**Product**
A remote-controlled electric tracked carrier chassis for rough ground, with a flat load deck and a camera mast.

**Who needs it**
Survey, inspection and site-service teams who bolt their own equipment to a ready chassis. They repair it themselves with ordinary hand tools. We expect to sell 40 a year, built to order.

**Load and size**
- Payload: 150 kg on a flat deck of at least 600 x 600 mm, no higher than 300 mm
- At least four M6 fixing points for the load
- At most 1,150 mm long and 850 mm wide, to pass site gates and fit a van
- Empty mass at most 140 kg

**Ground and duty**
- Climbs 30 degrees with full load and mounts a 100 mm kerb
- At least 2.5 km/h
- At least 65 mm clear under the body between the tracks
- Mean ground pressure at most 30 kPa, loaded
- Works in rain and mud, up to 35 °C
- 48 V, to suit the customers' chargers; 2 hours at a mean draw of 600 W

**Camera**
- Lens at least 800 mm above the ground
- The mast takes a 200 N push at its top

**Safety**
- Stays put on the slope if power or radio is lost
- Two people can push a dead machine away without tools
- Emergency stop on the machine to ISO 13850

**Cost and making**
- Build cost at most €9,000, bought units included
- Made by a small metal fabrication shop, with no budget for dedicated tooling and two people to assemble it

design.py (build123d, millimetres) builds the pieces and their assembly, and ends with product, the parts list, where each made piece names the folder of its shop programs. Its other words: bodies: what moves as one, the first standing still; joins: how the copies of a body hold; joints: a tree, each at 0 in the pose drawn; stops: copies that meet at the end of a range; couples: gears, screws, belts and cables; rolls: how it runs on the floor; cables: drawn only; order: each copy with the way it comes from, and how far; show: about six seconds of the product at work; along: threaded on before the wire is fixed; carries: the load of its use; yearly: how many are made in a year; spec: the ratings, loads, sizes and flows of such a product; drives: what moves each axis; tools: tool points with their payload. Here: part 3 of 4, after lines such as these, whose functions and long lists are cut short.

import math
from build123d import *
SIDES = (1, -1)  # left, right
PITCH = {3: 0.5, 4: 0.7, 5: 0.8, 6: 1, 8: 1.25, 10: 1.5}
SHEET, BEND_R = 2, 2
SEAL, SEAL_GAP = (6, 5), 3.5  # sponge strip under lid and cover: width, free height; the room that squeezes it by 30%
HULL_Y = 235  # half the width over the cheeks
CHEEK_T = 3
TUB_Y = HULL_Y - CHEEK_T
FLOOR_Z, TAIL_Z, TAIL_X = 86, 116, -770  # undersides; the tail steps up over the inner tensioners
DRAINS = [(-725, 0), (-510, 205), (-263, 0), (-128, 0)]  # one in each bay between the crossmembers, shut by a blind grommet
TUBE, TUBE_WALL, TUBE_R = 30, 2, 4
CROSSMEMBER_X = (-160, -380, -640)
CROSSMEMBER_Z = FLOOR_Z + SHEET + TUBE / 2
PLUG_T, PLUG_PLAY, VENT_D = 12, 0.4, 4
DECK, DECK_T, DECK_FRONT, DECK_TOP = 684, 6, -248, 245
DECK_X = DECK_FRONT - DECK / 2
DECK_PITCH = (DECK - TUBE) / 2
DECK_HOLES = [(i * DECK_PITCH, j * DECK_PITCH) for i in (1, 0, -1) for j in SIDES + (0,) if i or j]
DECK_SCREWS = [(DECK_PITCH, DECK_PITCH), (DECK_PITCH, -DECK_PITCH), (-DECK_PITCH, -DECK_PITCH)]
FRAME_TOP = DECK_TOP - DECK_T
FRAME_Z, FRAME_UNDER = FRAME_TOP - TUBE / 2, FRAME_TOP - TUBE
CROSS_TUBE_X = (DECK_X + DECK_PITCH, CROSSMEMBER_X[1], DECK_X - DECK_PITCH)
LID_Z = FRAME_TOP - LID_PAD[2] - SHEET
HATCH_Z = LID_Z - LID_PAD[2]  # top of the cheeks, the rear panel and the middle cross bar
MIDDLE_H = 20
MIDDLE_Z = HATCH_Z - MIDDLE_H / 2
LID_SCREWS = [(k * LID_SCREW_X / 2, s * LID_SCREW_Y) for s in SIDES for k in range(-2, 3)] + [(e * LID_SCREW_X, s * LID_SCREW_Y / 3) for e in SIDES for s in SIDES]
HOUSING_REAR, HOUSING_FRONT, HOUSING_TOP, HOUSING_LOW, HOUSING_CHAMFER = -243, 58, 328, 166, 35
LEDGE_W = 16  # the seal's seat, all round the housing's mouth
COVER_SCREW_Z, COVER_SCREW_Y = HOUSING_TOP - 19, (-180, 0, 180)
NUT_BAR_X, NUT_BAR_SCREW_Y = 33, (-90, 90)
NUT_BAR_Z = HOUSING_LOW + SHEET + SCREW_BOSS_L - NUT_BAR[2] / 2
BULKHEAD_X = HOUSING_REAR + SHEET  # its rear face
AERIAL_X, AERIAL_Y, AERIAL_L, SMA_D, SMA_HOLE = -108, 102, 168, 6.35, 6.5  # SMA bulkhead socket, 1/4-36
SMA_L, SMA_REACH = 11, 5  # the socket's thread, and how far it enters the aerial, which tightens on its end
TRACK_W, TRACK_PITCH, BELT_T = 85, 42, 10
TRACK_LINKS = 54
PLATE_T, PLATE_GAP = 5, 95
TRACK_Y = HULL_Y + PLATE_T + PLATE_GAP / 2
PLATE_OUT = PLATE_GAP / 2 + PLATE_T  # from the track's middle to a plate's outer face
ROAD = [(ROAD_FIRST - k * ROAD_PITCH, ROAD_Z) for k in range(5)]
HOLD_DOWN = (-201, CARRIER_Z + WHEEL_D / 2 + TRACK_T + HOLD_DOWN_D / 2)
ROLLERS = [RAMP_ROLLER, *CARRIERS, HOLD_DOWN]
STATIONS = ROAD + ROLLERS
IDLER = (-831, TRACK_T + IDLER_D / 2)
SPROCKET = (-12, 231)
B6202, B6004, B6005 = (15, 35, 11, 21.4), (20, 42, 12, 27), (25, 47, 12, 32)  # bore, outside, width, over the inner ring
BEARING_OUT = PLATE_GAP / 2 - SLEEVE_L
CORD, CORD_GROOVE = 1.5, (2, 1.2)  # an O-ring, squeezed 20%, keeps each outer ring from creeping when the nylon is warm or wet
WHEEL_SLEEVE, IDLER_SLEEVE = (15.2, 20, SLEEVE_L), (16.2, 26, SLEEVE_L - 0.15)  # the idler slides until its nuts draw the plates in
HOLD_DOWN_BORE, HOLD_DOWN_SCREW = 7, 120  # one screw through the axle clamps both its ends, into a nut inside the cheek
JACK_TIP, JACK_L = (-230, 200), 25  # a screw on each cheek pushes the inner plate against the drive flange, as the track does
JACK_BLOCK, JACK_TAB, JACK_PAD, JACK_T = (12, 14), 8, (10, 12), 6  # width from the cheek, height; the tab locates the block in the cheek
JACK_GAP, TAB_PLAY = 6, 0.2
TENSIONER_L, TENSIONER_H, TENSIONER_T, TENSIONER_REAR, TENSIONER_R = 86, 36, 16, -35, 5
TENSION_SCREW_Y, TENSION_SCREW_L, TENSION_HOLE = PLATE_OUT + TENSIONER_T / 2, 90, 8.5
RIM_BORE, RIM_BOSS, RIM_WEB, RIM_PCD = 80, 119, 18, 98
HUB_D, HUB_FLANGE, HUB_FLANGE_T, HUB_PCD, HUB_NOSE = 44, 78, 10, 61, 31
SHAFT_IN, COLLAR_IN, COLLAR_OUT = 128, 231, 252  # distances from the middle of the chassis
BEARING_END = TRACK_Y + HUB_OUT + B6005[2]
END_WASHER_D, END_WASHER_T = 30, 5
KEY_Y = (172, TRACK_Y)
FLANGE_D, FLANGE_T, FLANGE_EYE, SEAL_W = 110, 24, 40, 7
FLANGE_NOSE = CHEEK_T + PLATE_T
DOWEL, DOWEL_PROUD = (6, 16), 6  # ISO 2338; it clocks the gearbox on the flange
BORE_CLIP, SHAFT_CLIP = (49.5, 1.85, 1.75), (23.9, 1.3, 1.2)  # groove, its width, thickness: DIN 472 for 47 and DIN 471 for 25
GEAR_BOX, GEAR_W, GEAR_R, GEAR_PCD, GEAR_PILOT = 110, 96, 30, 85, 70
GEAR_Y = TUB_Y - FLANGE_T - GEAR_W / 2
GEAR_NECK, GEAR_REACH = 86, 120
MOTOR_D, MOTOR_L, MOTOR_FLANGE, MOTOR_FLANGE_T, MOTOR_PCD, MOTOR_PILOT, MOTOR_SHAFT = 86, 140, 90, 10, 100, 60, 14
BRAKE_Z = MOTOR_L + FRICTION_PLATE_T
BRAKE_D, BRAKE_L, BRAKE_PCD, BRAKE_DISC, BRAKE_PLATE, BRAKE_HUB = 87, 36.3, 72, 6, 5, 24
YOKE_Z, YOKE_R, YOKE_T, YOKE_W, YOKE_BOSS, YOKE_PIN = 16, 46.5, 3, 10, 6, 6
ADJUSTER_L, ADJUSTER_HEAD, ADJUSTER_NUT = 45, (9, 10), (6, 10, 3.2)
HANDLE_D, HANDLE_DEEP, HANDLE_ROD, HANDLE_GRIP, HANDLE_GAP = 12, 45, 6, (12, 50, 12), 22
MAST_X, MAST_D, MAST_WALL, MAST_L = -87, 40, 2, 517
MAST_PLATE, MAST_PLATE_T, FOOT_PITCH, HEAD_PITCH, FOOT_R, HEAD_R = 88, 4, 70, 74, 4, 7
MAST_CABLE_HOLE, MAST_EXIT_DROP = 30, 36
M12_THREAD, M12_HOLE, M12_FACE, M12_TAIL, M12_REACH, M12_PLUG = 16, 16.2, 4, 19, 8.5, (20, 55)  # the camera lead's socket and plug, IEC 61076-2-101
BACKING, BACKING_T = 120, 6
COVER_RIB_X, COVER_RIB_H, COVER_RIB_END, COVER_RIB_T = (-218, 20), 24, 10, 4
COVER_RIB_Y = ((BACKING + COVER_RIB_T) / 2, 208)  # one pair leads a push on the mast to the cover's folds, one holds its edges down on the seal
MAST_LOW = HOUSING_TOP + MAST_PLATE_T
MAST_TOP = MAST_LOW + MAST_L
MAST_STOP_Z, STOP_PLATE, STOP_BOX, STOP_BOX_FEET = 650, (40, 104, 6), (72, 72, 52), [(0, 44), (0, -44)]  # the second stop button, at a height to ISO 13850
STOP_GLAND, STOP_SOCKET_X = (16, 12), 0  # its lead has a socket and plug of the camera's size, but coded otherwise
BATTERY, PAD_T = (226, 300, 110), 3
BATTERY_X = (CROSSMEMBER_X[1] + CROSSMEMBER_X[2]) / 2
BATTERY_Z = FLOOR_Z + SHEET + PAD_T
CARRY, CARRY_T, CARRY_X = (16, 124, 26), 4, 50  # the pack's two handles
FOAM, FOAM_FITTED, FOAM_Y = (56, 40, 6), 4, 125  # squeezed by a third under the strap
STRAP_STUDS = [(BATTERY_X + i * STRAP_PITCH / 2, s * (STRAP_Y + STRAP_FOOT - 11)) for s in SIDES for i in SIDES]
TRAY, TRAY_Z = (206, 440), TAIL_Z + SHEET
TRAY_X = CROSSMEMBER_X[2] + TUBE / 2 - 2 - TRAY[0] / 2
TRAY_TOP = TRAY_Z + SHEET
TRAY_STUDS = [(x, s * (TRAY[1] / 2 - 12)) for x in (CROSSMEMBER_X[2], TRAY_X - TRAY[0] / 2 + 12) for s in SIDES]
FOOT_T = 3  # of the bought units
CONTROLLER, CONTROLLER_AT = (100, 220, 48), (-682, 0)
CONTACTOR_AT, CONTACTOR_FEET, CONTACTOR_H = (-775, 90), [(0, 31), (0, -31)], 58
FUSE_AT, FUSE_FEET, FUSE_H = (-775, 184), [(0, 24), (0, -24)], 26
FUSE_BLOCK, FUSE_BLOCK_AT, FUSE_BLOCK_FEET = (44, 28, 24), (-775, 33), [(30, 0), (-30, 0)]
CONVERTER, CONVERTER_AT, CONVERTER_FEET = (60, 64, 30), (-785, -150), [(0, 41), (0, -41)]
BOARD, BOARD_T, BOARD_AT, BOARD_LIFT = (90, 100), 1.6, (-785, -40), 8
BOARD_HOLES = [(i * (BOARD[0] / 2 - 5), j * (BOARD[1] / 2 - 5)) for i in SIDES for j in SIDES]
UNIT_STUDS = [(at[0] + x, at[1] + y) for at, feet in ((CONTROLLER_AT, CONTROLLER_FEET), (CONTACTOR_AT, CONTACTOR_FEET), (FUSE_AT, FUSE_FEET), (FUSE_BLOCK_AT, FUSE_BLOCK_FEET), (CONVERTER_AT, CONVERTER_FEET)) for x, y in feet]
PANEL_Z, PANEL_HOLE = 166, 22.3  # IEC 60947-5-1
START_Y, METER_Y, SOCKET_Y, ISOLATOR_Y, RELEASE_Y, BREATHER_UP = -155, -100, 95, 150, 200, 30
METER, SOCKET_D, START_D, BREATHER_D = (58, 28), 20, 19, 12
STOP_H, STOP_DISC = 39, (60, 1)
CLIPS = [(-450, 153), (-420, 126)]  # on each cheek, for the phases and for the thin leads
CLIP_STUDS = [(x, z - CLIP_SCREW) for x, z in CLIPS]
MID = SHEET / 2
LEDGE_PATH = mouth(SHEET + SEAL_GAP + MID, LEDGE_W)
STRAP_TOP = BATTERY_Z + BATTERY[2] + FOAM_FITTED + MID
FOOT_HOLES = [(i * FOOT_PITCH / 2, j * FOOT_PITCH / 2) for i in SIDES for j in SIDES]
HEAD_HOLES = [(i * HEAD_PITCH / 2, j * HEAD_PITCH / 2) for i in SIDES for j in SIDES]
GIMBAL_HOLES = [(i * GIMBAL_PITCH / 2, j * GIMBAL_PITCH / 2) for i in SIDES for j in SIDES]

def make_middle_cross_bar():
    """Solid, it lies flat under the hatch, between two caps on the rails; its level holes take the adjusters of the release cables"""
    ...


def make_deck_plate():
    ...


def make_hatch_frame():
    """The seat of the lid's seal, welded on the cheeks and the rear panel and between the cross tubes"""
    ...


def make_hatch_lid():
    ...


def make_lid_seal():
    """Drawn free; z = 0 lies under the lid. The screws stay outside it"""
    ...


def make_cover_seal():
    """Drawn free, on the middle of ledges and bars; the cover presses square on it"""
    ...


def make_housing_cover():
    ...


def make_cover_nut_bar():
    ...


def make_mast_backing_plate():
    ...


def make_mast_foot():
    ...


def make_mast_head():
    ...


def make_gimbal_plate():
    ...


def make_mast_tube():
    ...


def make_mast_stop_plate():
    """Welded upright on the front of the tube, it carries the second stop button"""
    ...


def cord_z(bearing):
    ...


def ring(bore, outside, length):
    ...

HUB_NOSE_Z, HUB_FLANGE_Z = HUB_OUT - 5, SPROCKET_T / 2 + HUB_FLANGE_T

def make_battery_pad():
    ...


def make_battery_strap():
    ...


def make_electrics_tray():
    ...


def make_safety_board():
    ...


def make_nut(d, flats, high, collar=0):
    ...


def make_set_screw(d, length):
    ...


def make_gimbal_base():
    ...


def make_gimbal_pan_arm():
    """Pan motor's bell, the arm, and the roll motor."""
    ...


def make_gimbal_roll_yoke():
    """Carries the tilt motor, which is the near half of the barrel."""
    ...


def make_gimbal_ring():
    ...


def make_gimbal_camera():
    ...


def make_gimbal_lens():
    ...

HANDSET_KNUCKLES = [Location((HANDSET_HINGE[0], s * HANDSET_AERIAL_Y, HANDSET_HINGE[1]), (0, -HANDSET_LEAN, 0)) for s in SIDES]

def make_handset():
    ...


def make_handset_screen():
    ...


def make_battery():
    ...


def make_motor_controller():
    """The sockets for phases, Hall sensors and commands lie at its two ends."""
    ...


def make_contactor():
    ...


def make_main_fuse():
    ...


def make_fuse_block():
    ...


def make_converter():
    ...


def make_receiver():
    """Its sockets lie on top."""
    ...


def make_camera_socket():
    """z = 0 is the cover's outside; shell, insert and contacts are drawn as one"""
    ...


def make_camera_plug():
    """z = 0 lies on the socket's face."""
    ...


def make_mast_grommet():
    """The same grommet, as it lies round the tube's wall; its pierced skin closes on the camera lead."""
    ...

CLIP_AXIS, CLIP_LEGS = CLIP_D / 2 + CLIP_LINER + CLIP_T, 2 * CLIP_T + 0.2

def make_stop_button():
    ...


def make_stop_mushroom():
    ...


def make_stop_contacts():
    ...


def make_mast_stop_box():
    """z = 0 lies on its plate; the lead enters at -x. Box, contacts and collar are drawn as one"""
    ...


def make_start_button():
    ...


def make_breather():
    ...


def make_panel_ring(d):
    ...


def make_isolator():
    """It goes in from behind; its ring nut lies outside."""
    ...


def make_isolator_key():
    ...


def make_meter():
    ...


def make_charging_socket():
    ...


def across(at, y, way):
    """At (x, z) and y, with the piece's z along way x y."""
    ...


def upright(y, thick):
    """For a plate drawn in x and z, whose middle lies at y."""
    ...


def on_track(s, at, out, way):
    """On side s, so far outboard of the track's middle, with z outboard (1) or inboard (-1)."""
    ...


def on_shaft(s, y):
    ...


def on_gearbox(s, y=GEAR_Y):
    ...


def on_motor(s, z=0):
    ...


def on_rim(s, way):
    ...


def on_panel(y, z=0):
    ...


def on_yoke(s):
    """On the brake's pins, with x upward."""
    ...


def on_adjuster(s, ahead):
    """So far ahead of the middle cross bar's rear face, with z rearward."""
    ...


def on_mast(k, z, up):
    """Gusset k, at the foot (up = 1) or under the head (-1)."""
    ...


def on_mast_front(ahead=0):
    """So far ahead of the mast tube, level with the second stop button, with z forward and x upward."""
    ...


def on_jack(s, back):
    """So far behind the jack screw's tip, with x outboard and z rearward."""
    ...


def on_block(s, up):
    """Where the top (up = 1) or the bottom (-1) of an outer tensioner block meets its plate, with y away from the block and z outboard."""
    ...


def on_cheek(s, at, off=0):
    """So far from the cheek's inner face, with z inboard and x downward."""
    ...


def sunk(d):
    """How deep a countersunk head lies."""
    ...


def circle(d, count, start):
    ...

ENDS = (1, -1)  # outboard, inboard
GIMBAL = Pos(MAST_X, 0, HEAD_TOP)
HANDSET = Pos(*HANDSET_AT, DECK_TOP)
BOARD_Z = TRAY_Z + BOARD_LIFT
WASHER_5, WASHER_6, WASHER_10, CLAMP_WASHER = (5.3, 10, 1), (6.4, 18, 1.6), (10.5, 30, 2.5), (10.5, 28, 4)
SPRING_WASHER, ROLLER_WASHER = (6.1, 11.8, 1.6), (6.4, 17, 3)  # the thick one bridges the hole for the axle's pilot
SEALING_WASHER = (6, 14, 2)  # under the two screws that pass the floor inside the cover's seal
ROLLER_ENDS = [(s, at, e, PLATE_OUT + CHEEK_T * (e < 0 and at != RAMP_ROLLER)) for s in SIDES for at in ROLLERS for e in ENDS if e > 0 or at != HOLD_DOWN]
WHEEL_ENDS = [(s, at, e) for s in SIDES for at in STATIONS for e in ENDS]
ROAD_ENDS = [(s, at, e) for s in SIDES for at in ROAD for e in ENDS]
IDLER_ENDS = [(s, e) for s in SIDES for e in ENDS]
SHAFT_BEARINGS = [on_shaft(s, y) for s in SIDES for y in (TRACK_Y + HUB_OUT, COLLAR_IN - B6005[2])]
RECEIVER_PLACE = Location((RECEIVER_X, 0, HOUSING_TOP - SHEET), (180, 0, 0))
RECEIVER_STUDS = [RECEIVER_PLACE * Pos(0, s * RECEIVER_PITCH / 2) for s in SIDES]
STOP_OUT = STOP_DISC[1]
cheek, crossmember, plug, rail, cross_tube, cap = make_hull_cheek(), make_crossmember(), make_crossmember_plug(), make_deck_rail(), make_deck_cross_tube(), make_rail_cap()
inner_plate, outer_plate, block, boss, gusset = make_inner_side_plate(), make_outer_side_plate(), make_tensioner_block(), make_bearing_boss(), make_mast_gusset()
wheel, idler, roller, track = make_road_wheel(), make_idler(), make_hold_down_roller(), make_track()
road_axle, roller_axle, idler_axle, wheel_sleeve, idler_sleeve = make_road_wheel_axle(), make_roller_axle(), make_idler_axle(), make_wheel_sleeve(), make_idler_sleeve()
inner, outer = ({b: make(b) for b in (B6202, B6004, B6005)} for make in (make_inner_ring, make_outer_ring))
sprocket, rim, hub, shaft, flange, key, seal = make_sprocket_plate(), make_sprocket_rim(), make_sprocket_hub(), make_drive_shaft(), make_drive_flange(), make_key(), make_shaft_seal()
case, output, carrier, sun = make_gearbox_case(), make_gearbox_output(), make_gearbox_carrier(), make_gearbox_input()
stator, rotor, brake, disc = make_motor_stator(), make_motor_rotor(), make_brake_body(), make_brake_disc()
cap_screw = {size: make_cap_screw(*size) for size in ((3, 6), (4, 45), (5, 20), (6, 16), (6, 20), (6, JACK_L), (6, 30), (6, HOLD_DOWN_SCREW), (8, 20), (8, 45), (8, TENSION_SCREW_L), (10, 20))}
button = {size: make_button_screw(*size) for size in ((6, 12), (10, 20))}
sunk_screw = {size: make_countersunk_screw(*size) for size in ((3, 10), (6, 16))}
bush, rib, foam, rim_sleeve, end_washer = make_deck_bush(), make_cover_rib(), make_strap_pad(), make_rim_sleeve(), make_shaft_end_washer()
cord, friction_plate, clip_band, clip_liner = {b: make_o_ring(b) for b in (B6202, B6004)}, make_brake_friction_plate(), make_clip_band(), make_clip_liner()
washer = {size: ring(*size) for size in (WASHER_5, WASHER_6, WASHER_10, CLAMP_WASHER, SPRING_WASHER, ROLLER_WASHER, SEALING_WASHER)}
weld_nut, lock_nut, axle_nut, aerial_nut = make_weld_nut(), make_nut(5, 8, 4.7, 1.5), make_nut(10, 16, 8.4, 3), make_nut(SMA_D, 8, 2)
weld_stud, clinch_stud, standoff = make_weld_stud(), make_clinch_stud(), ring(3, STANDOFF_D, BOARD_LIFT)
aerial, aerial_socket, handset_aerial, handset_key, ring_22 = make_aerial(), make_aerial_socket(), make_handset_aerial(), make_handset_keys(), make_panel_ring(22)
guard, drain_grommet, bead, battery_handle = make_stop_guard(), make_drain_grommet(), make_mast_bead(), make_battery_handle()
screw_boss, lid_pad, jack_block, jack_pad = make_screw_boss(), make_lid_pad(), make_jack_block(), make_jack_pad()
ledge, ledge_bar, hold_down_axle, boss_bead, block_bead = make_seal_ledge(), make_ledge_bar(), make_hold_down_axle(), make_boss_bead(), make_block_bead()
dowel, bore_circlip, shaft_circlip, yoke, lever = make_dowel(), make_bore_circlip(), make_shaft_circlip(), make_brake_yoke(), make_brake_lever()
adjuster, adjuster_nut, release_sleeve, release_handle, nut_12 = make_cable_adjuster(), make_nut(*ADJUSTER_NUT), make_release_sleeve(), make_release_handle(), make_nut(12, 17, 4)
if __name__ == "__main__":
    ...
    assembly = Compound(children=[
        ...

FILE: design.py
        *[Pos(0, s * (TUB_Y - LEDGE_W / 2)) * ledge for s in SIDES],  # Seal ledge
        Pos(LEDGE_PATH[0][0] - LEDGE_W / 2, 0, LEDGE_PATH[0][1]) * ledge_bar,  # Ledge bar-1
        Location((LEDGE_PATH[-1][0], 0, LEDGE_PATH[-1][1] - LEDGE_W / 2), (0, 90, 0)) * ledge_bar,  # Ledge bar-2
        *[Location((x, 0, CROSSMEMBER_Z), (0, 0, 90)) * crossmember for x in CROSSMEMBER_X],  # Crossmember
        *[across((x, CROSSMEMBER_Z), s * TUB_Y, -s) * plug for s in SIDES for x in CROSSMEMBER_X],  # Crossmember plug
        *[Location((x, 0, FRAME_Z), (0, 0, 90)) * cross_tube for x in CROSS_TUBE_X[::2]],  # Deck cross tube
        Location(Plane((CROSS_TUBE_X[1], 0, MIDDLE_Z), x_dir=(0, 1, 0), z_dir=(1, 0, 0))) * make_middle_cross_bar(),  # Middle cross bar-1
        *[Pos(DECK_X, s * DECK_PITCH, FRAME_Z) * rail for s in SIDES],  # Deck rail
        *[Location((DECK_X + e * (DECK / 2 - SHEET), s * DECK_PITCH, FRAME_Z), (0, 90 * e, 0)) * cap for s in SIDES for e in ENDS],  # Rail cap
        *[across((CROSS_TUBE_X[1], HATCH_Z - MIDDLE_H + TUBE / 2), s * (DECK / 2 - TUBE), -s) * cap for s in SIDES],  # Rail cap
        Pos(DECK_X, 0, HATCH_Z) * make_hatch_frame(),  # Hatch frame-1
        *[Pos(DECK_X + x, y, LID_Z) * screw_boss for x, y in LID_SCREWS],  # Screw boss
        *[Pos(DECK_X + x, y, FRAME_TOP) * bush for x, y in DECK_HOLES],  # Deck bush
        Pos(CROSS_TUBE_X[0], 0, FRAME_TOP - 1) * make_set_screw(6, 8),  # Bush plug with thread lock-1
        *[Pos(x, y, FLOOR_Z + MID) * drain_grommet for x, y in DRAINS],  # Drain grommet
        *[Location((BULKHEAD_X + SHEET, y, COVER_SCREW_Z), (0, 90, 0)) * weld_nut for y in COVER_SCREW_Y],  # Weld nut
        *[on_cheek(s, HOLD_DOWN) * weld_nut for s in SIDES],  # Weld nut
        *[on_jack(s, JACK_GAP) * jack_block for s in SIDES],  # Jack block
        *[on_jack(s, -JACK_T) * jack_pad for s in SIDES],  # Jack pad
        *[on_jack(s, JACK_L) * cap_screw[6, JACK_L] for s in SIDES],  # Jack screw with thread lock
        *[Pos(x, y, FLOOR_Z) * clinch_stud for x, y in STRAP_STUDS],  # Floor stud
        *[Pos(x, y, TAIL_Z) * clinch_stud for x, y in TRAY_STUDS[2:]],  # Floor stud
        *[Pos(x, y, TRAY_Z) * weld_stud for x, y in TRAY_STUDS[:2]],  # Weld stud
        Pos(DECK_X, 0, LID_Z) * make_hatch_lid(),  # Hatch lid-1
        Pos(DECK_X, 0, LID_Z) * make_lid_seal(),  # Lid seal-1
        *[Pos(CROSS_TUBE_X[1], 0, z) * lid_pad for z in (HATCH_Z, LID_Z + SHEET)],  # Lid pad
        *[Pos(DECK_X + x, y, LID_Z + SHEET) * button[6, 12] for x, y in LID_SCREWS],  # Lid screw with thread lock
        Pos(DECK_X, 0, FRAME_TOP) * make_deck_plate(),  # Deck plate-1
        *[Pos(DECK_X + x, y, DECK_TOP) * washer[WASHER_6] for x, y in DECK_SCREWS],  # Deck washer
        *[Pos(DECK_X + x, y, DECK_TOP + WASHER_6[2]) * washer[SPRING_WASHER] for x, y in DECK_SCREWS],  # Deck spring washer
        *[Pos(DECK_X + x, y, DECK_TOP + WASHER_6[2] + SPRING_WASHER[2]) * cap_screw[6, 20] for x, y in DECK_SCREWS],  # Deck screw
        Location() * make_housing_cover(),  # Housing cover-1
        Location() * make_cover_seal(),  # Cover seal-1
        Pos(0, 0, NUT_BAR_Z) * make_cover_nut_bar(),  # Cover nut bar-1
        *[Location((NUT_BAR_X, y, HOUSING_LOW + SHEET), (180, 0, 0)) * screw_boss for y in NUT_BAR_SCREW_Y],  # Screw boss
        Pos(MAST_X, 0, HOUSING_TOP - SHEET - BACKING_T) * make_mast_backing_plate(),  # Mast backing plate-1
        *[upright(s * y, COVER_RIB_T) * rib for y in COVER_RIB_Y for s in SIDES],  # Cover rib
        Pos(MAST_X, 0, HOUSING_TOP) * make_camera_socket(),  # Camera socket-1
        Pos(MAST_X, 0, HOUSING_TOP - SHEET - 3) * make_nut(M12_THREAD, 19, 3),  # Camera socket nut-1
        Pos(MAST_X, 0, HOUSING_TOP + M12_FACE) * make_camera_plug(),  # Camera plug-1
        Pos(MAST_X, 0, MAST_TOP - MAST_EXIT_DROP) * make_mast_grommet(),  # Mast grommet-1
        on_mast_front() * make_mast_stop_plate(),  # Mast stop plate-1
        on_mast_front(STOP_PLATE[2]) * make_mast_stop_box(),  # Mast stop box-1
        on_mast_front(STOP_PLATE[2] + STOP_BOX[2]) * make_stop_mushroom(),  # Mast stop mushroom-1
        *[on_mast_front(STOP_PLATE[2] + FOOT_T) * Pos(x, y) * button[6, 12] for x, y in STOP_BOX_FEET],  # Mast stop screw with thread lock
        Pos(STOP_SOCKET_X, 0, HOUSING_TOP) * make_camera_socket(),  # Mast stop socket-1
        Pos(STOP_SOCKET_X, 0, HOUSING_TOP - SHEET - 3) * make_nut(M12_THREAD, 19, 3),  # Mast stop socket nut-1
        Pos(STOP_SOCKET_X, 0, HOUSING_TOP + M12_FACE) * make_camera_plug(),  # Mast stop plug-1
        *[Location((HOUSING_REAR, y, COVER_SCREW_Z), (0, -90, 0)) * button[6, 12] for y in COVER_SCREW_Y],  # Cover screw with thread lock
        *[Location((NUT_BAR_X, y, HOUSING_LOW), (180, 0, 0)) * washer[SEALING_WASHER] for y in NUT_BAR_SCREW_Y],  # Sealing washer
        *[Location((NUT_BAR_X, y, HOUSING_LOW - SEALING_WASHER[2]), (180, 0, 0)) * button[6, 12] for y in NUT_BAR_SCREW_Y],  # Cover screw with thread lock

        Pos(MAST_X, 0, HOUSING_TOP) * make_mast_foot(),  # Mast foot-1
        Pos(MAST_X, 0, MAST_LOW) * make_mast_tube(),  # Mast tube-1
        Pos(MAST_X, 0, MAST_TOP) * make_mast_head(),  # Mast head-1
        *[on_mast(k, z, up) * gusset for z, up in ((MAST_LOW, 1), (MAST_TOP, -1)) for k in range(4)],  # Mast gusset
        *[Location((MAST_X, 0, MAST_LOW), (0, 0, 90 * k)) * bead for k in range(4)],  # Mast weld bead
        *[Pos(MAST_X + x, y, MAST_LOW) * button[6, 12] for x, y in FOOT_HOLES],  # Mast screw with thread lock
        Pos(MAST_X, 0, MAST_TOP + MAST_PLATE_T) * make_gimbal_plate(),  # Gimbal plate-1
        *[GIMBAL * Pos(x, y) * washer[WASHER_5] for x, y in HEAD_HOLES],  # Head washer
        *[Pos(MAST_X + x, y, MAST_TOP - WASHER_5[2]) * washer[WASHER_5] for x, y in HEAD_HOLES],  # Head washer
        *[GIMBAL * Pos(x, y, WASHER_5[2]) * cap_screw[5, 20] for x, y in HEAD_HOLES],  # Head screw
        *[Location((MAST_X + x, y, MAST_TOP - WASHER_5[2]), (180, 0, 0)) * lock_nut for x, y in HEAD_HOLES],  # Head nut
        GIMBAL * make_gimbal_base(),  # Gimbal base-1
        GIMBAL * make_gimbal_pan_arm(),  # Gimbal pan arm-1
        GIMBAL * make_gimbal_roll_yoke(),  # Gimbal roll yoke-1
        GIMBAL * make_gimbal_ring(),  # Gimbal ring-1
        GIMBAL * make_gimbal_camera(),  # Gimbal camera-1
        GIMBAL * make_gimbal_lens(),  # Gimbal lens-1

        *[GIMBAL * Location((x, y, sunk(3) - MAST_PLATE_T), (180, 0, 0)) * sunk_screw[3, 10] for x, y in GIMBAL_HOLES],  # Gimbal screw with thread lock
        *[Pos(AERIAL_X, s * AERIAL_Y, HOUSING_TOP - SHEET) * aerial_socket for s in SIDES],  # Aerial socket
        *[Pos(AERIAL_X, s * AERIAL_Y, HOUSING_TOP) * aerial_nut for s in SIDES],  # Aerial nut
        *[Pos(AERIAL_X, s * AERIAL_Y, HOUSING_TOP - SHEET + SMA_L - SMA_REACH) * aerial for s in SIDES],  # Aerial
        HANDSET * make_handset(),  # Handset-1
        HANDSET * make_handset_screen(),  # Handset screen-1
        *[HANDSET * Pos(0, 20 * k) * handset_key for k in (-1, 0, 1)],  # Handset key
        *[HANDSET * place * handset_aerial for place in HANDSET_KNUCKLES],  # Handset aerial

        *[upright(s * TRACK_Y, 0) * track for s in SIDES],  # Track
        *[upright(s * (HULL_Y + PLATE_T / 2), PLATE_T) * inner_plate for s in SIDES],  # Inner side plate
        *[upright(s * (TRACK_Y + PLATE_OUT - PLATE_T / 2), PLATE_T) * outer_plate for s in SIDES],  # Outer side plate
        *[across((x, CROSSMEMBER_Z), s * (HULL_Y + PLATE_T), s) * button[10, 20] for s in SIDES for x in CROSSMEMBER_X],  # Side plate screw with thread lock
        *[on_track(s, IDLER, e * TENSION_SCREW_Y, 1) * block for s, e in IDLER_ENDS],  # Tensioner block
        *[on_track(s, SPROCKET, PLATE_OUT, 1) * boss for s in SIDES],  # Bearing boss
        *[on_track(s, SPROCKET, PLATE_OUT, 1) * boss_bead for s in SIDES],  # Boss weld bead
        *[on_block(s, up) * block_bead for s in SIDES for up in SIDES],  # Block weld bead
        *[on_track(s, at, 0, 1) * wheel for s in SIDES for at in STATIONS[:-1]],  # Road wheel
        *[on_track(s, HOLD_DOWN, 0, 1) * roller for s in SIDES],  # Hold-down roller
        *[on_track(s, at, 0, 1) * road_axle for s in SIDES for at in ROAD],  # Road wheel axle
        *[on_track(s, at, 0, 1) * roller_axle for s in SIDES for at in ROLLERS[:-1]],  # Roller axle
        *[on_track(s, HOLD_DOWN, 0, 1) * hold_down_axle for s in SIDES],  # Hold-down axle
        *[on_track(s, at, e * BEARING_OUT, -e) * inner[B6202] for s, at, e in WHEEL_ENDS],  # Wheel bearing inner ring
        *[on_track(s, at, e * BEARING_OUT, -e) * outer[B6202] for s, at, e in WHEEL_ENDS],  # Wheel bearing outer ring
        *[on_track(s, at, e * cord_z(B6202), e) * cord[B6202] for s, at, e in WHEEL_ENDS if at != HOLD_DOWN],  # Wheel O-ring
        *[on_track(s, IDLER, e * cord_z(B6004), e) * cord[B6004] for s, e in IDLER_ENDS],  # Idler O-ring
        *[on_track(s, at, e * BEARING_OUT, e) * wheel_sleeve for s, at, e in WHEEL_ENDS],  # Wheel sleeve
        *[on_track(s, at, e * PLATE_OUT, e) * washer[WASHER_10] for s, at, e in ROAD_ENDS],  # Axle washer
        *[on_track(s, at, e * (PLATE_OUT + WASHER_10[2]), e) * cap_screw[10, 20] for s, at, e in ROAD_ENDS],  # Axle screw with thread lock
        *[on_track(s, at, e * out, e) * washer[ROLLER_WASHER] for s, at, e, out in ROLLER_ENDS],  # Roller washer
        *[on_track(s, at, e * (out + ROLLER_WASHER[2]), e) * cap_screw[6, 16] for s, at, e, out in ROLLER_ENDS if at != HOLD_DOWN],  # Roller screw with thread lock
        *[on_track(s, HOLD_DOWN, PLATE_OUT + ROLLER_WASHER[2], 1) * cap_screw[6, HOLD_DOWN_SCREW] for s in SIDES],  # Hold-down screw with thread lock
        *[on_track(s, IDLER, 0, 1) * idler for s in SIDES],  # Idler
        *[on_track(s, IDLER, 0, 1) * idler_axle for s in SIDES],  # Idler axle
        *[on_track(s, IDLER, e * BEARING_OUT, -e) * inner[B6004] for s, e in IDLER_ENDS],  # Idler bearing inner ring
        *[on_track(s, IDLER, e * BEARING_OUT, -e) * outer[B6004] for s, e in IDLER_ENDS],  # Idler bearing outer ring
        *[on_track(s, IDLER, e * (BEARING_OUT + IDLER_SLEEVE[2]), -e) * idler_sleeve for s, e in IDLER_ENDS],  # Idler sleeve
        *[on_track(s, IDLER, e * (PLATE_OUT + TENSIONER_T), e) * washer[CLAMP_WASHER] for s, e in IDLER_ENDS],  # Idler washer
        *[on_track(s, IDLER, e * (PLATE_OUT + TENSIONER_T + CLAMP_WASHER[2]), e) * axle_nut for s, e in IDLER_ENDS],  # Idler nut
        *[Location((IDLER[0] + TENSIONER_REAR, s * (TRACK_Y + e * TENSION_SCREW_Y), IDLER[1]), (0, -90, 0)) * cap_screw[8, TENSION_SCREW_L] for s, e in IDLER_ENDS],  # Tension screw

        *[on_shaft(s, 0) * shaft for s in SIDES],  # Drive shaft
        *[on_shaft(s, y) * key for s in SIDES for y in KEY_Y],  # Key
        *[on_shaft(s, TRACK_Y) * hub for s in SIDES],  # Sprocket hub
        *[on_shaft(s, TRACK_Y) * sprocket for s in SIDES],  # Sprocket plate
        *[on_shaft(s, TRACK_Y + HUB_FLANGE_Z) * place * cap_screw[8, 20] for s in SIDES for place in circle(HUB_PCD, 4, 45)],  # Hub screw with thread lock
        *[on_rim(s, e) * rim for s, e in IDLER_ENDS],  # Sprocket rim
        *[on_rim(s, e) * place * rim_sleeve for s, e in IDLER_ENDS for place in circle(RIM_PCD, 3, 0)],  # Rim sleeve
        *[on_rim(s, e) * place * Pos(0, 0, RIM_WEB) * washer[WASHER_6] for s, e in IDLER_ENDS for place in circle(RIM_PCD, 3, 0)],  # Rim washer
        *[on_rim(s, e) * place * Pos(0, 0, RIM_WEB + WASHER_6[2]) * cap_screw[6, 30] for s, e in IDLER_ENDS for place in circle(RIM_PCD, 3, 0)],  # Rim screw with thread lock
        *[place * inner[B6005] for place in SHAFT_BEARINGS],  # Shaft bearing inner ring
        *[place * outer[B6005] for place in SHAFT_BEARINGS],  # Shaft bearing outer ring
        *[on_shaft(s, BEARING_END) * end_washer for s in SIDES],  # Shaft end washer
        *[on_shaft(s, BEARING_END + END_WASHER_T - sunk(6)) * sunk_screw[6, 16] for s in SIDES],  # Shaft screw with thread lock
        *[on_gearbox(s, TUB_Y) * flange for s in SIDES],  # Drive flange
        *[on_gearbox(s, HULL_Y) * place * button[6, 12] for s in SIDES for place in circle(GEAR_PCD, 2, 0)],  # Flange screw with thread lock
        *[on_gearbox(s, TUB_Y - FLANGE_T - DOWEL_PROUD) * Pos(0, GEAR_PCD / 2) * dowel for s in SIDES],  # Dowel
        *[on_shaft(s, COLLAR_IN) * bore_circlip for s in SIDES],  # Bore circlip
        *[on_shaft(s, COLLAR_IN - B6005[2] - SHAFT_CLIP[2]) * shaft_circlip for s in SIDES],  # Shaft circlip
        *[on_shaft(s, TUB_Y + FLANGE_NOSE - SEAL_W) * seal for s in SIDES],  # Shaft seal
        *[on_gearbox(s, HULL_Y + PLATE_T) * place * cap_screw[8, 45] for s in SIDES for place in circle(GEAR_PCD, 4, 45)],  # Gearbox screw with thread lock
        *[on_gearbox(s) * case for s in SIDES],  # Gearbox case
        *[on_shaft(s, GEAR_Y) * output for s in SIDES],  # Gearbox output
        *[on_gearbox(s) * carrier for s in SIDES],  # Gearbox carrier
        *[on_motor(s) * sun for s in SIDES],  # Gearbox input
        *[on_motor(s) * stator for s in SIDES],  # Motor stator
        *[on_motor(s) * rotor for s in SIDES],  # Motor rotor
        *[on_motor(s, MOTOR_FLANGE_T) * place * cap_screw[6, 20] for s in SIDES for place in circle(MOTOR_PCD, 4, 45)],  # Motor screw with thread lock
        *[on_motor(s, MOTOR_L) * friction_plate for s in SIDES],  # Brake friction plate
        *[on_motor(s, BRAKE_Z) * brake for s in SIDES],  # Brake body
        *[on_motor(s, BRAKE_Z) * disc for s in SIDES],  # Brake disc
        *[on_motor(s, BRAKE_Z + BRAKE_L) * place * cap_screw[4, 45] for s in SIDES for place in circle(BRAKE_PCD, 3, 90)],  # Brake screw with thread lock
        *[on_yoke(s) * yoke for s in SIDES],  # Brake yoke
        *[on_yoke(s) * lever for s in SIDES],  # Brake lever
        *[on_adjuster(s, -ADJUSTER_NUT[2] - 5) * adjuster for s in SIDES],  # Cable adjuster
        *[on_adjuster(s, ahead) * adjuster_nut for s in SIDES for ahead in (0, TUBE + ADJUSTER_NUT[2])],  # Adjuster nut
        *[on_panel(s * RELEASE_Y) * release_sleeve for s in SIDES],  # Release sleeve
        *[on_panel(s * RELEASE_Y) * release_handle for s in SIDES],  # Release handle
        *[on_panel(s * RELEASE_Y, -SHEET - 4) * nut_12 for s in SIDES],  # Release nut

        Pos(BATTERY_X, 0, FLOOR_Z + SHEET) * make_battery_pad(),  # Battery pad-1
        Pos(BATTERY_X, 0, BATTERY_Z) * make_battery(),  # Battery-1
        *[Pos(BATTERY_X + e * CARRY_X, 0, BATTERY_Z + BATTERY[2]) * battery_handle for e in ENDS],  # Battery handle
        Location((BATTERY_X, 0, 0), (0, 0, 90)) * make_battery_strap(),  # Battery strap-1
        *[Pos(BATTERY_X, s * FOAM_Y, STRAP_TOP - MID - FOAM[2]) * foam for s in SIDES],  # Strap pad
        Pos(TRAY_X, 0, TRAY_Z) * make_electrics_tray(),  # Electrics tray-1
        *[Pos(x, y, TRAY_Z) * clinch_stud for x, y in UNIT_STUDS],  # Clinch stud
        *[Pos(x, y, TRAY_TOP + FOOT_T) * lock_nut for x, y in UNIT_STUDS],  # Unit nut
        *[Pos(x, y, FLOOR_Z + 2 * SHEET) * washer[WASHER_5] for x, y in STRAP_STUDS],  # Stud washer
        *[Pos(x, y, TRAY_TOP) * washer[WASHER_5] for x, y in TRAY_STUDS],  # Stud washer
        *[Pos(x, y, FLOOR_Z + 2 * SHEET + WASHER_5[2]) * lock_nut for x, y in STRAP_STUDS],  # Stud nut
        *[Pos(x, y, TRAY_TOP + WASHER_5[2]) * lock_nut for x, y in TRAY_STUDS],  # Stud nut
        Pos(*CONTROLLER_AT, TRAY_TOP) * make_motor_controller(),  # Motor controller-1
        Pos(*CONTACTOR_AT, TRAY_TOP) * make_contactor(),  # Contactor-1
        Pos(*FUSE_AT, TRAY_TOP) * make_main_fuse(),  # Main fuse-1
        Pos(*FUSE_BLOCK_AT, TRAY_TOP) * make_fuse_block(),  # Fuse block-1
        Pos(*CONVERTER_AT, TRAY_TOP) * make_converter(),  # Converter-1
        *[Pos(BOARD_AT[0] + x, BOARD_AT[1] + y, TRAY_Z) * standoff for x, y in BOARD_HOLES],  # Standoff
        Pos(*BOARD_AT, BOARD_Z) * make_safety_board(),  # Safety board-1
        *[Pos(BOARD_AT[0] + x, BOARD_AT[1] + y, BOARD_Z + BOARD_T) * cap_screw[3, 6] for x, y in BOARD_HOLES],  # Board screw with thread lock
        *[on_cheek(s, at, -CHEEK_T) * clinch_stud for s in SIDES for at in CLIP_STUDS],  # Clip stud
        *[on_cheek(s, at) * clip_band for s in SIDES for at in CLIPS],  # Cable clip band
        *[on_cheek(s, at) * clip_liner for s in SIDES for at in CLIPS],  # Cable clip liner
        *[on_cheek(s, at, CLIP_LEGS) * washer[WASHER_5] for s in SIDES for at in CLIP_STUDS],  # Clip washer
        *[on_cheek(s, at, CLIP_LEGS + WASHER_5[2]) * lock_nut for s in SIDES for at in CLIP_STUDS],  # Clip nut
        RECEIVER_PLACE * make_receiver(),  # Receiver-1
        *[place * weld_stud for place in RECEIVER_STUDS],  # Weld stud
        *[place * Pos(0, 0, FOOT_T) * washer[WASHER_5] for place in RECEIVER_STUDS],  # Stud washer
        *[place * Pos(0, 0, FOOT_T + WASHER_5[2]) * lock_nut for place in RECEIVER_STUDS],  # Stud nut
        on_panel(0) * ring(PANEL_HOLE, *STOP_DISC),  # Emergency stop disc-1
        on_panel(0, STOP_OUT) * make_stop_button(),  # Emergency stop button-1
        on_panel(0, STOP_OUT) * make_stop_mushroom(),  # Emergency stop mushroom-1
        on_panel(0, STOP_OUT) * make_stop_contacts(),  # Emergency stop contacts-1
        on_panel(0, -SHEET - 6) * ring_22,  # Panel nut-1
        on_panel(START_Y) * make_start_button(),  # Start button-1
        on_panel(START_Y, -SHEET - 3) * make_nut(START_D, 22, 3),  # Start button nut-1
        Pos(0, 0, BREATHER_UP) * on_panel(SOCKET_Y) * make_breather(),  # Breather-1
        Pos(0, 0, BREATHER_UP) * on_panel(SOCKET_Y, -SHEET - 4) * nut_12,  # Breather nut-1
        on_panel(ISOLATOR_Y) * make_isolator(),  # Isolator switch-1
        on_panel(ISOLATOR_Y) * ring_22,  # Panel nut-2
        on_panel(ISOLATOR_Y) * make_isolator_key(),  # Isolator key-1
        on_panel(METER_Y) * make_meter(),  # Battery meter-1
        on_panel(SOCKET_Y) * make_charging_socket(),  # Charging socket-1
        on_panel(SOCKET_Y, -SHEET - 6) * make_panel_ring(SOCKET_D),  # Socket nut-1
    ])


# ---------------------------------------------------------------- the product
X, Y, Z = Vector(1, 0, 0), Vector(0, 1, 0), Vector(0, 0, 1)
BLACK, STEEL, ZINC = "gloss black paint", "mild steel S235", "zinc steel"


def made(name, material, finish, **more):
    return {name: {"folder": name.lower().replace(" ", "_").replace("-", "_"), "material": material, "finish": finish, **more}}


def bought(what, material, finish, grams, **more):
    return {"bought": what, "material": material, "finish": finish, "grams": grams, **more}


def thread(d, start, end, male=False, pitch=None):
    return {"male": male, "d": d, "pitch": pitch or PITCH[d], "from": start, "to": end}


def holes(d, places, low, high):
    """Upright threads at places, which are points or locations."""
    points = [tuple(p.position)[:2] if isinstance(p, Location) else p for p in places]
    return [thread(d, [x, y, high], [x, y, low]) for x, y in points]


def some(name, *numbers):
    return [f"{name}-{n}" for n in numbers]


def first(name, count, after=0):
    return some(name, *range(after + 1, after + count + 1))


def put(copies, way, travel):
    return {"put": copies if isinstance(copies, list) else [copies], "from": way, "travel": travel}


def group(name, base, *steps):
    return {"group": name, "steps": [{"put": base if isinstance(base, list) else [base]}, *steps]}


GEARBOX = "right-angle planetary and bevel gearbox 30:1, 90 frame, hollow shaft 25, 120 N m"
MOTOR = "brushless DC motor 48 V 1000 W, 3000 rpm, 3.2 N m, 86 frame, with Hall sensor encoder"
BRAKE = "spring-applied brake 4 N m, 12 V 20 W, bore 14, 87 x 36.3, with friction plate and hand release"
GIMBAL_UNIT = "three-axis gimbal camera 12 V 4 W, brushless motors with magnetic encoders"
BATTERY_UNIT = "lithium battery pack 48 V 40 Ah, 90 A peak, 30 A charge, with common-port BMS protection and thermistor"
RELEASE_UNIT = "twist-lock T-handle control cable, 20 stroke, M12 panel sleeve, with NC switch"
ADJUSTER_UNIT = "Bowden cable adjuster M6 x 45 with two nuts"
M12_UNIT = "sealed M12 panel socket, A-coded, 8 poles, 30 V 2 A, M16 x 1.5 with nut"
START_UNIT = "sealed stainless push button 19 mm, momentary, 5 A, with nut"
BREATHER_UNIT = "membrane breather vent M12 x 1.5, IP67, with nut"
HANDSET_UNIT = "radio handset 2.4 GHz with 5.5 inch screen"
STOP_UNIT = "emergency stop button 22 mm, 40 mm head, twist release, 2 NC"
MAST_STOP_UNIT = "emergency stop in a sealed yellow box 72 x 72 x 52 with two outside lugs, 40 mm head, twist release, 2 NC"
MAST_STOP_M12_UNIT = "sealed M12 panel socket, L-coded, 4 poles, 63 V 16 A, M16 x 1.5 with nut"
ISOLATOR_UNIT = "battery isolator switch 48 V 100 A with key"
CLIP_UNIT = "P-clip 10 mm, band 12 wide, rubber-lined steel, M5"
SMA_UNIT, SMA_PITCH = "SMA bulkhead socket with nut", 0.706
DARK = {"finish": "blackened steel"}
RACE = {"material": "bearing steel 100Cr6", "finish": "steel"}  # deep groove ball bearings to ISO 15, greased for life between two contact seals

pieces = {
    **made("Hull floor", STEEL, BLACK), **made("Hull cheek", STEEL, BLACK), **made("Rear panel", STEEL, BLACK), **made("Bulkhead", STEEL, BLACK),
    **made("Stop guard", STEEL, BLACK), **made("Middle cross bar", STEEL, BLACK), **made("Seal ledge", STEEL, BLACK), **made("Ledge bar", STEEL, BLACK), **made("Jack block", STEEL, BLACK), **made("Jack pad", STEEL, BLACK),
    **made("Hatch frame", STEEL, BLACK), **made("Screw boss", STEEL, BLACK), **made("Hatch lid", "aluminium 5052-H32", BLACK), **made("Lid pad", "rubber EPDM", "black rubber"),
    **made("Crossmember", STEEL, BLACK), **made("Crossmember plug", STEEL, BLACK, threads=holes(10, [(0, 0)], 0, PLUG_T)),
    **made("Deck bush", STEEL, BLACK), **made("Deck cross tube", STEEL, BLACK), **made("Deck rail", STEEL, BLACK), **made("Rail cap", STEEL, BLACK), **made("Deck plate", "aluminium 5052-H32", BLACK),
    **made("Housing cover", STEEL, BLACK), **made("Cover rib", STEEL, BLACK), **made("Cover nut bar", STEEL, BLACK), **made("Mast backing plate", STEEL, BLACK),
    **made("Mast foot", STEEL, BLACK), **made("Mast tube", STEEL, BLACK), **made("Mast head", STEEL, BLACK), **made("Mast gusset", STEEL, BLACK), **made("Mast stop plate", STEEL, BLACK), **made("Gimbal plate", STEEL, BLACK),
    **made("Inner side plate", STEEL, BLACK), **made("Outer side plate", STEEL, BLACK), **made("Tensioner block", STEEL, BLACK), **made("Bearing boss", STEEL, BLACK),
    **made("Road wheel", "PA6", "black plastic"), **made("Idler", "PA6", "black plastic"), **made("Hold-down roller", STEEL, "dark grey paint"),
    **made("Road wheel axle", "steel C45", ZINC), **made("Roller axle", "steel C45", ZINC), **made("Hold-down axle", "steel C45", ZINC), **made("Idler axle", "alloy steel 42CrMo4", ZINC),
    **made("Wheel sleeve", STEEL, ZINC), **made("Idler sleeve", STEEL, ZINC), **made("Rim sleeve", "steel C45", ZINC), **made("Shaft end washer", "structural steel S355", ZINC),
    **made("Drive shaft", "alloy steel 42CrMo4", ZINC), **made("Sprocket hub", "steel C45", BLACK), **made("Sprocket plate", "structural steel S355", BLACK),
    **made("Sprocket rim", "PA6", "black plastic"), **made("Drive flange", "aluminium 6061-T6", "aluminium"),
    **made("Battery pad", "rubber EPDM", "black rubber"), **made("Strap pad", "foam", "black rubber"), **made("Battery strap", STEEL, ZINC), **made("Electrics tray", "aluminium 5052-H32", "aluminium"), **made("Safety board", "FR4", "green"),
    "Track": bought(f"rubber track {TRACK_W} x {TRACK_PITCH} x {TRACK_LINKS} links, aramid cords", "rubber", "#2c2d30 rubber", 3400),
    "Wheel bearing inner ring": {"bought": "BEARING 6202-2RS", **RACE}, "Wheel bearing outer ring": {"bought": "BEARING 6202-2RS", **RACE},
    "Idler bearing inner ring": {"bought": "BEARING 6004-2RS", **RACE}, "Idler bearing outer ring": {"bought": "BEARING 6004-2RS", **RACE},
    "Shaft bearing inner ring": {"bought": "BEARING 6005-2RS", **RACE}, "Shaft bearing outer ring": {"bought": "BEARING 6005-2RS", **RACE},
    "Wheel O-ring": {"bought": f"ORING {B6202[1]}x{CORD}"}, "Idler O-ring": {"bought": f"ORING {B6004[1]}x{CORD}"},
    "Shaft seal": bought("rotary shaft seal 30 x 47 x 7, type A, nbr", "rubber", "black rubber", 15.8),
    "Bore circlip": bought("bore circlip DIN 472 47 x 1.75, groove 49.5 x 1.85", "spring steel", "blackened steel", 6.5, flexible=True),
    "Shaft circlip": bought("shaft circlip DIN 471 25 x 1.2, groove 23.9 x 1.3", "spring steel", "blackened steel", 1.8, flexible=True), "Dowel": {"bought": f"ISO2338 {DOWEL[0]}x{DOWEL[1]}"},
    **{name: bought(f"soft EPDM sponge strip {SEAL[0]} x {SEAL[1]}, self-adhesive, cut to length and joined", "foam", "black rubber", grams) for name, grams in (("Lid seal", 9), ("Cover seal", 8))},
    **{name: bought("MAG filler wire G3Si1", STEEL, BLACK, grams) for name, grams in (("Mast weld bead", 3), ("Boss weld bead", 15), ("Block weld bead", 5))},
    "Key": bought("round-ended parallel key 8 x 7 x 50 to DIN 6885", "steel C45", "steel", 21),
    "Gearbox case": bought(GEARBOX, "aluminium A380", "aluminium", 2000, threads=holes(8, circle(GEAR_PCD, 4, 45), GEAR_W / 2 - 17, GEAR_W / 2)
                           + [thread(6, [GEAR_REACH, p.position.X, p.position.Y], [GEAR_REACH - 12, p.position.X, p.position.Y]) for p in circle(MOTOR_PCD, 4, 45)]),
    "Gearbox output": bought(GEARBOX, "case-hardening steel 16MnCr5", "steel", 1100), "Gearbox carrier": bought(GEARBOX, "case-hardening steel 16MnCr5", "steel", 600),
    "Gearbox input": bought(GEARBOX, "case-hardening steel 16MnCr5", "steel", 80),
    "Motor stator": bought(MOTOR, "aluminium 6063-T6", "black paint", 2700, threads=holes(4, circle(BRAKE_PCD, 3, 90), MOTOR_L - 12, MOTOR_L)),
    "Motor rotor": bought(MOTOR, "steel C45", "steel", 1200),
    "Brake body": bought(BRAKE, STEEL, ZINC, 820), "Brake friction plate": bought(BRAKE, "stainless steel 304", "steel", 54), "Brake disc": bought(BRAKE, "aluminium 6061-T6", "dark grey paint", 80),
    "Brake yoke": bought(BRAKE, STEEL, ZINC, 38, threads=[thread(6, [YOKE_R + YOKE_BOSS, 0, 0], [YOKE_R, 0, 0])]),
    "Brake lever": bought(BRAKE, STEEL, ZINC, 11, threads=[thread(6, [YOKE_R + 0.5, 0, 0], [YOKE_R + YOKE_BOSS, 0, 0], True)]),
    "Cable adjuster": bought(ADJUSTER_UNIT, STEEL, ZINC, 12, threads=[thread(6, [0, 0, 0], [0, 0, -ADJUSTER_L], True)]),
    "Adjuster nut": bought(ADJUSTER_UNIT, STEEL, ZINC, 1.4, threads=holes(6, [(0, 0)], 0, ADJUSTER_NUT[2])),
    "Release sleeve": bought(RELEASE_UNIT, "brass C360", "nickel", 38, threads=[thread(HANDLE_D, [0, 0, 0], [0, 0, -HANDLE_DEEP], True, 1)]),
    "Release handle": bought(RELEASE_UNIT, "stainless steel 304", "black plastic", 22), "Release nut": bought(RELEASE_UNIT, "brass C360", "nickel", 4.5, threads=[thread(HANDLE_D, [0, 0, 0], [0, 0, 4], False, 1)]),
    "Gimbal base": bought(GIMBAL_UNIT, "aluminium 6061-T6", "black paint", 35, threads=holes(3, GIMBAL_HOLES, 8, 0)), "Gimbal pan arm": bought(GIMBAL_UNIT, "aluminium 6061-T6", "#26282d paint", 25),
    "Gimbal roll yoke": bought(GIMBAL_UNIT, "aluminium 6061-T6", "#26282d paint", 18), "Gimbal ring": bought(GIMBAL_UNIT, "aluminium 6061-T6", "#c87a32 paint", 1),
    "Gimbal camera": bought(GIMBAL_UNIT, "aluminium 6061-T6", "#26282d paint", 16), "Gimbal lens": bought(GIMBAL_UNIT, "glass", "#4a2a22 plastic", 1),
    "Aerial socket": bought(SMA_UNIT, "brass C360", "brass", 4, threads=[thread(SMA_D, [0, 0, SMA_L], [0, 0, 0], True, SMA_PITCH)]),
    "Aerial nut": bought(SMA_UNIT, "brass C360", "brass", 0.5, threads=[thread(SMA_D, [0, 0, 2], [0, 0, 0], False, SMA_PITCH)]),
    "Aerial": bought("whip antenna 2.4 GHz, SMA", "TPE", "black plastic", 14, threads=[thread(SMA_D, [0, 0, 0], [0, 0, SMA_REACH], False, SMA_PITCH)]),
    "Handset": bought(HANDSET_UNIT, "ABS", "#25272b plastic", 560), "Handset screen": bought(HANDSET_UNIT, "glass", "#454a52 plastic", 70),
    "Handset key": bought(HANDSET_UNIT, "silicone", "#f08a3c plastic", 0.5), "Handset aerial": bought(HANDSET_UNIT, "TPE", "black plastic", 12),
    "Battery": bought(BATTERY_UNIT, "ABS", "#2456a6 plastic", 12700), "Battery handle": bought(BATTERY_UNIT, "PA6", "black plastic", 13),
    "Motor controller": bought("two-channel brushless motor controller 48 V, 2 x 45 A, with enable input and brake output", "aluminium 6063-T6", "aluminium", 1100),
    "Contactor": bought("DC contactor 48 V 100 A, 12 V 6 W coil, with mirror contact, precharge resistor and bypass diode", "PA6-GF30", "black plastic", 220),
    "Main fuse": bought("bolt-down fuse 80 A 58 V in holder", "PA6-GF30", "dark grey plastic", 80),
    "Fuse block": bought("two-way blade fuse block 58 V, with fuses of 5 A and 15 A", "PA6-GF30", "black plastic", 35),
    **{name: bought("EPDM rubber grommet, blind, for an 8 mm hole, 8 x 5, 2 mm panel", "rubber EPDM", "black rubber", 0.55, flexible=True) for name in ("Drain grommet", "Mast grommet")},
    "Camera socket": bought(M12_UNIT, "brass C360", "nickel", 21, threads=[thread(M12_THREAD, [0, 0, 4 - M12_TAIL], [0, 0, 0], True, 1.5), thread(12, [0, 0, -5], [0, 0, M12_FACE], False, 1)]),
    "Camera socket nut": bought(M12_UNIT, "brass C360", "nickel", 2.8, threads=[thread(M12_THREAD, [0, 0, 0], [0, 0, 3], False, 1.5)]),
    "Camera plug": bought("sealed M12 cable plug, A-coded, 8 poles, 30 V 2 A, wired by hand", "PA6", "black plastic", 23, threads=[thread(12, [0, 0, -M12_REACH], [0, 0, 0], True, 1)]),
    "Start button": bought(START_UNIT, "stainless steel 304", "stainless steel", 25, threads=[thread(START_D, [0, 0, 0], [0, 0, -16], True, 1)]),
    "Start button nut": bought(START_UNIT, "brass C360", "nickel", 4.2, threads=[thread(START_D, [0, 0, 0], [0, 0, 3], False, 1)]),
    "Breather": bought(BREATHER_UNIT, "PA6", "black plastic", 3, threads=[thread(BREATHER_D, [0, 0, 0], [0, 0, -10], True, 1.5)]),
    "Breather nut": bought(BREATHER_UNIT, "PA6", "black plastic", 0.7, threads=[thread(BREATHER_D, [0, 0, 0], [0, 0, 4], False, 1.5)]),
    "Cable clip band": bought(CLIP_UNIT, STEEL, ZINC, 5.4), "Cable clip liner": bought(CLIP_UNIT, "rubber", "black rubber", 1.1, flexible=True),
    "Converter": bought("DC-DC converter 48 V to 12 V 10 A", "aluminium A380", "aluminium", 220),
    "Receiver": bought("radio control receiver with video transmitter 2.4 GHz, 12 V 3 W, two external antennas", "ABS", "black plastic", 30),
    "Emergency stop button": bought(STOP_UNIT, "PA6", "black plastic", 14, threads=[thread(22, [0, 0, -13], [0, 0, -0.5], True, 1.5)]),
    "Emergency stop mushroom": bought(STOP_UNIT, "PA6", "red plastic", 14), "Emergency stop contacts": bought(STOP_UNIT, "PA6", "grey plastic", 28),
    "Emergency stop disc": bought("plain yellow background disc 60 mm for a 22 mm emergency stop", "PVC", "yellow plastic", 3),
    "Mast stop box": bought(MAST_STOP_UNIT, "PA6-GF30", "yellow plastic", 200), "Mast stop mushroom": bought(MAST_STOP_UNIT, "PA6", "red plastic", 14),
    "Mast stop screw with thread lock": {"bought": "ISO7380 M6x12", **DARK},
    "Mast stop socket": bought(MAST_STOP_M12_UNIT, "brass C360", "nickel", 21, threads=[thread(M12_THREAD, [0, 0, 4 - M12_TAIL], [0, 0, 0], True, 1.5), thread(12, [0, 0, -5], [0, 0, M12_FACE], False, 1)]),
    "Mast stop socket nut": bought(MAST_STOP_M12_UNIT, "brass C360", "nickel", 2.8, threads=[thread(M12_THREAD, [0, 0, 0], [0, 0, 3], False, 1.5)]),
    "Mast stop plug": bought("sealed M12 cable plug, L-coded, 4 poles, 63 V 16 A, wired by hand", "PA6", "black plastic", 23, threads=[thread(12, [0, 0, -M12_REACH], [0, 0, 0], True, 1)]),
    "Panel nut": bought("ring nut M22 x 1.5", "PA6", "black plastic", 4, threads=[thread(22, [0, 0, 0], [0, 0, 6], False, 1.5)]),
    "Isolator switch": bought(ISOLATOR_UNIT, "PA6-GF30", "black plastic", 110, threads=[thread(22, [0, 0, 10], [0, 0, -SHEET], True, 1.5)]),
    "Isolator key": bought(ISOLATOR_UNIT, "PA6", "red plastic", 8),
    "Battery meter": bought("snap-in battery meter 48 V, LCD, with sealed front", "ABS", "black plastic", 22),
    "Charging socket": bought("capped charging socket, 2 poles, 58 V 10 A, M20", "zinc", "black plastic", 28, threads=[thread(SOCKET_D, [0, 0, -12], [0, 0, 0], True, 1)]),
    "Socket nut": bought("ring nut M20 x 1", "zinc", ZINC, 6, threads=[thread(SOCKET_D, [0, 0, 0], [0, 0, 6], False, 1)]),
    "Weld nut": bought("hexagon weld nut DIN 929 M6, plain steel", STEEL, BLACK, 3, threads=[thread(6, [0, 0, 0], [0, 0, 5])]),
    "Weld stud": bought("weld stud M5 x 12, ISO 13918 PT, steel 4.8, copper plated", STEEL, "copper", 2, threads=[thread(5, [0, 0, 12], [0, 0, 1], True)]),
    "Clinch stud": {"bought": "STUD M5x14"}, "Floor stud": {"bought": "STUD M5x14"}, "Clip stud": {"bought": "STUD M5x14"}, "Standoff": {"bought": "STANDOFF M3x8"},
    **{name: bought("large or penny washer ISO7093 M6, 18 x 1.6, zinc steel", STEEL, ZINC, 2.8) for name in ("Deck washer", "Rim washer")},
    "Roller washer": bought("hardened clamping washer DIN 6340 M6, 17 x 3, zinc steel", "steel C45", ZINC, 4.6),
    "Sealing washer": bought("bonded sealing washer for a 6 mm screw, 14 x 2, stainless steel with EPDM", "stainless steel 304", "stainless steel", 1.2),
    "Axle washer": bought("large or penny washer ISO7093 M10, 30 x 2.5, zinc steel", STEEL, ZINC, 12),
    "Idler washer": bought("hardened clamping washer DIN 6340 M10, 28 x 4, zinc steel", "steel C45", ZINC, 16.5),
    "Deck spring washer": bought("spring lock washer M6, DIN 127 B, 6.1 x 11.8 x 1.6", "spring steel", ZINC, 0.8),
    "Head washer": {"bought": "ISO7089 M5"}, "Stud washer": {"bought": "ISO7089 M5"}, "Clip washer": {"bought": "ISO7089 M5"}, "Clip nut": {"bought": "ISO7040 M5"},
    "Head nut": {"bought": "ISO7040 M5", **DARK}, "Unit nut": {"bought": "ISO7040 M5"}, "Stud nut": {"bought": "ISO7040 M5"}, "Idler nut": {"bought": "ISO7040 M10", "finish": ZINC},
    "Deck screw": {"bought": "ISO4762 M6x20", **DARK}, "Cover screw with thread lock": {"bought": "ISO7380 M6x12", **DARK}, "Mast screw with thread lock": {"bought": "ISO7380 M6x12", **DARK},
    "Flange screw with thread lock": {"bought": "ISO7380 M6x12", **DARK}, "Lid screw with thread lock": {"bought": "ISO7380 M6x12", "finish": ZINC}, "Bush plug with thread lock": {"bought": "ISO4026 M6x8", **DARK},
    "Head screw": {"bought": "ISO4762 M5x20", **DARK}, "Gimbal screw with thread lock": {"bought": "ISO10642 M3x10"}, "Board screw with thread lock": {"bought": "ISO4762 M3x6"},
    "Side plate screw with thread lock": {"bought": "ISO7380 M10x20", **DARK}, "Axle screw with thread lock": {"bought": "ISO4762 M10x20", **DARK}, "Roller screw with thread lock": {"bought": "ISO4762 M6x16", **DARK},
    "Jack screw with thread lock": {"bought": f"ISO4762 M6x{JACK_L}", "finish": ZINC}, "Hold-down screw with thread lock": {"bought": f"ISO4762 M6x{HOLD_DOWN_SCREW}", **DARK},
    "Tension screw": bought(f"socket cap screw M8 x {TENSION_SCREW_L}, threaded to the head, 8.8, with locking patch", "bolt steel 23MnB4", ZINC, 37, threads=[thread(8, [0, 0, 0], [0, 0, -TENSION_SCREW_L], True)]),
    "Hub screw with thread lock": {"bought": "ISO4762 M8x20", **DARK}, "Rim screw with thread lock": {"bought": "ISO4762 M6x30", **DARK},
    "Shaft screw with thread lock": {"bought": "ISO10642 M6x16", "finish": ZINC}, "Gearbox screw with thread lock": {"bought": "ISO4762 M8x45", **DARK}, "Motor screw with thread lock": {"bought": "ISO4762 M6x20"}, "Brake screw with thread lock": {"bought": "ISO4762 M4x45"},
}

# Hull, deck frame, cover and mast: MAG fillets. The hull's outer seams are unbroken and watertight, laid in back steps; they fill the tubes' corners.
# The seams of hatch frame, screw bosses and ledges are unbroken too, and dressed flush where a seal crosses them; a gauge on the cheeks' edges sets the ledges.
# The nuts are projection welded, the weld studs by capacitor discharge; the cover's two bosses are tacked with the cover on its hull. The clinched studs go in before the coat, which shuts over their flush heads.
# Sealant lies under the drive flanges, under the washers inside the hull, and in the cover's holes for screws and aerial sockets; each part on the rear panel has its own sealing ring.
# Screws, N m: axle M10 30, side plate M10 40, idler nut 35, gearbox and hub M8 30, roller, hold-down, rim and mast M6 9, shaft end, flange, lid and deck M6 5, mast stop box M6 3, jack screw 1.
CROSS_TUBES = [*first("Deck cross tube", 2), "Middle cross bar-1"]

LID_BOSSES, COVER_BOSSES = first("Screw boss", len(LID_SCREWS)), first("Screw boss", 2, len(LID_SCREWS))
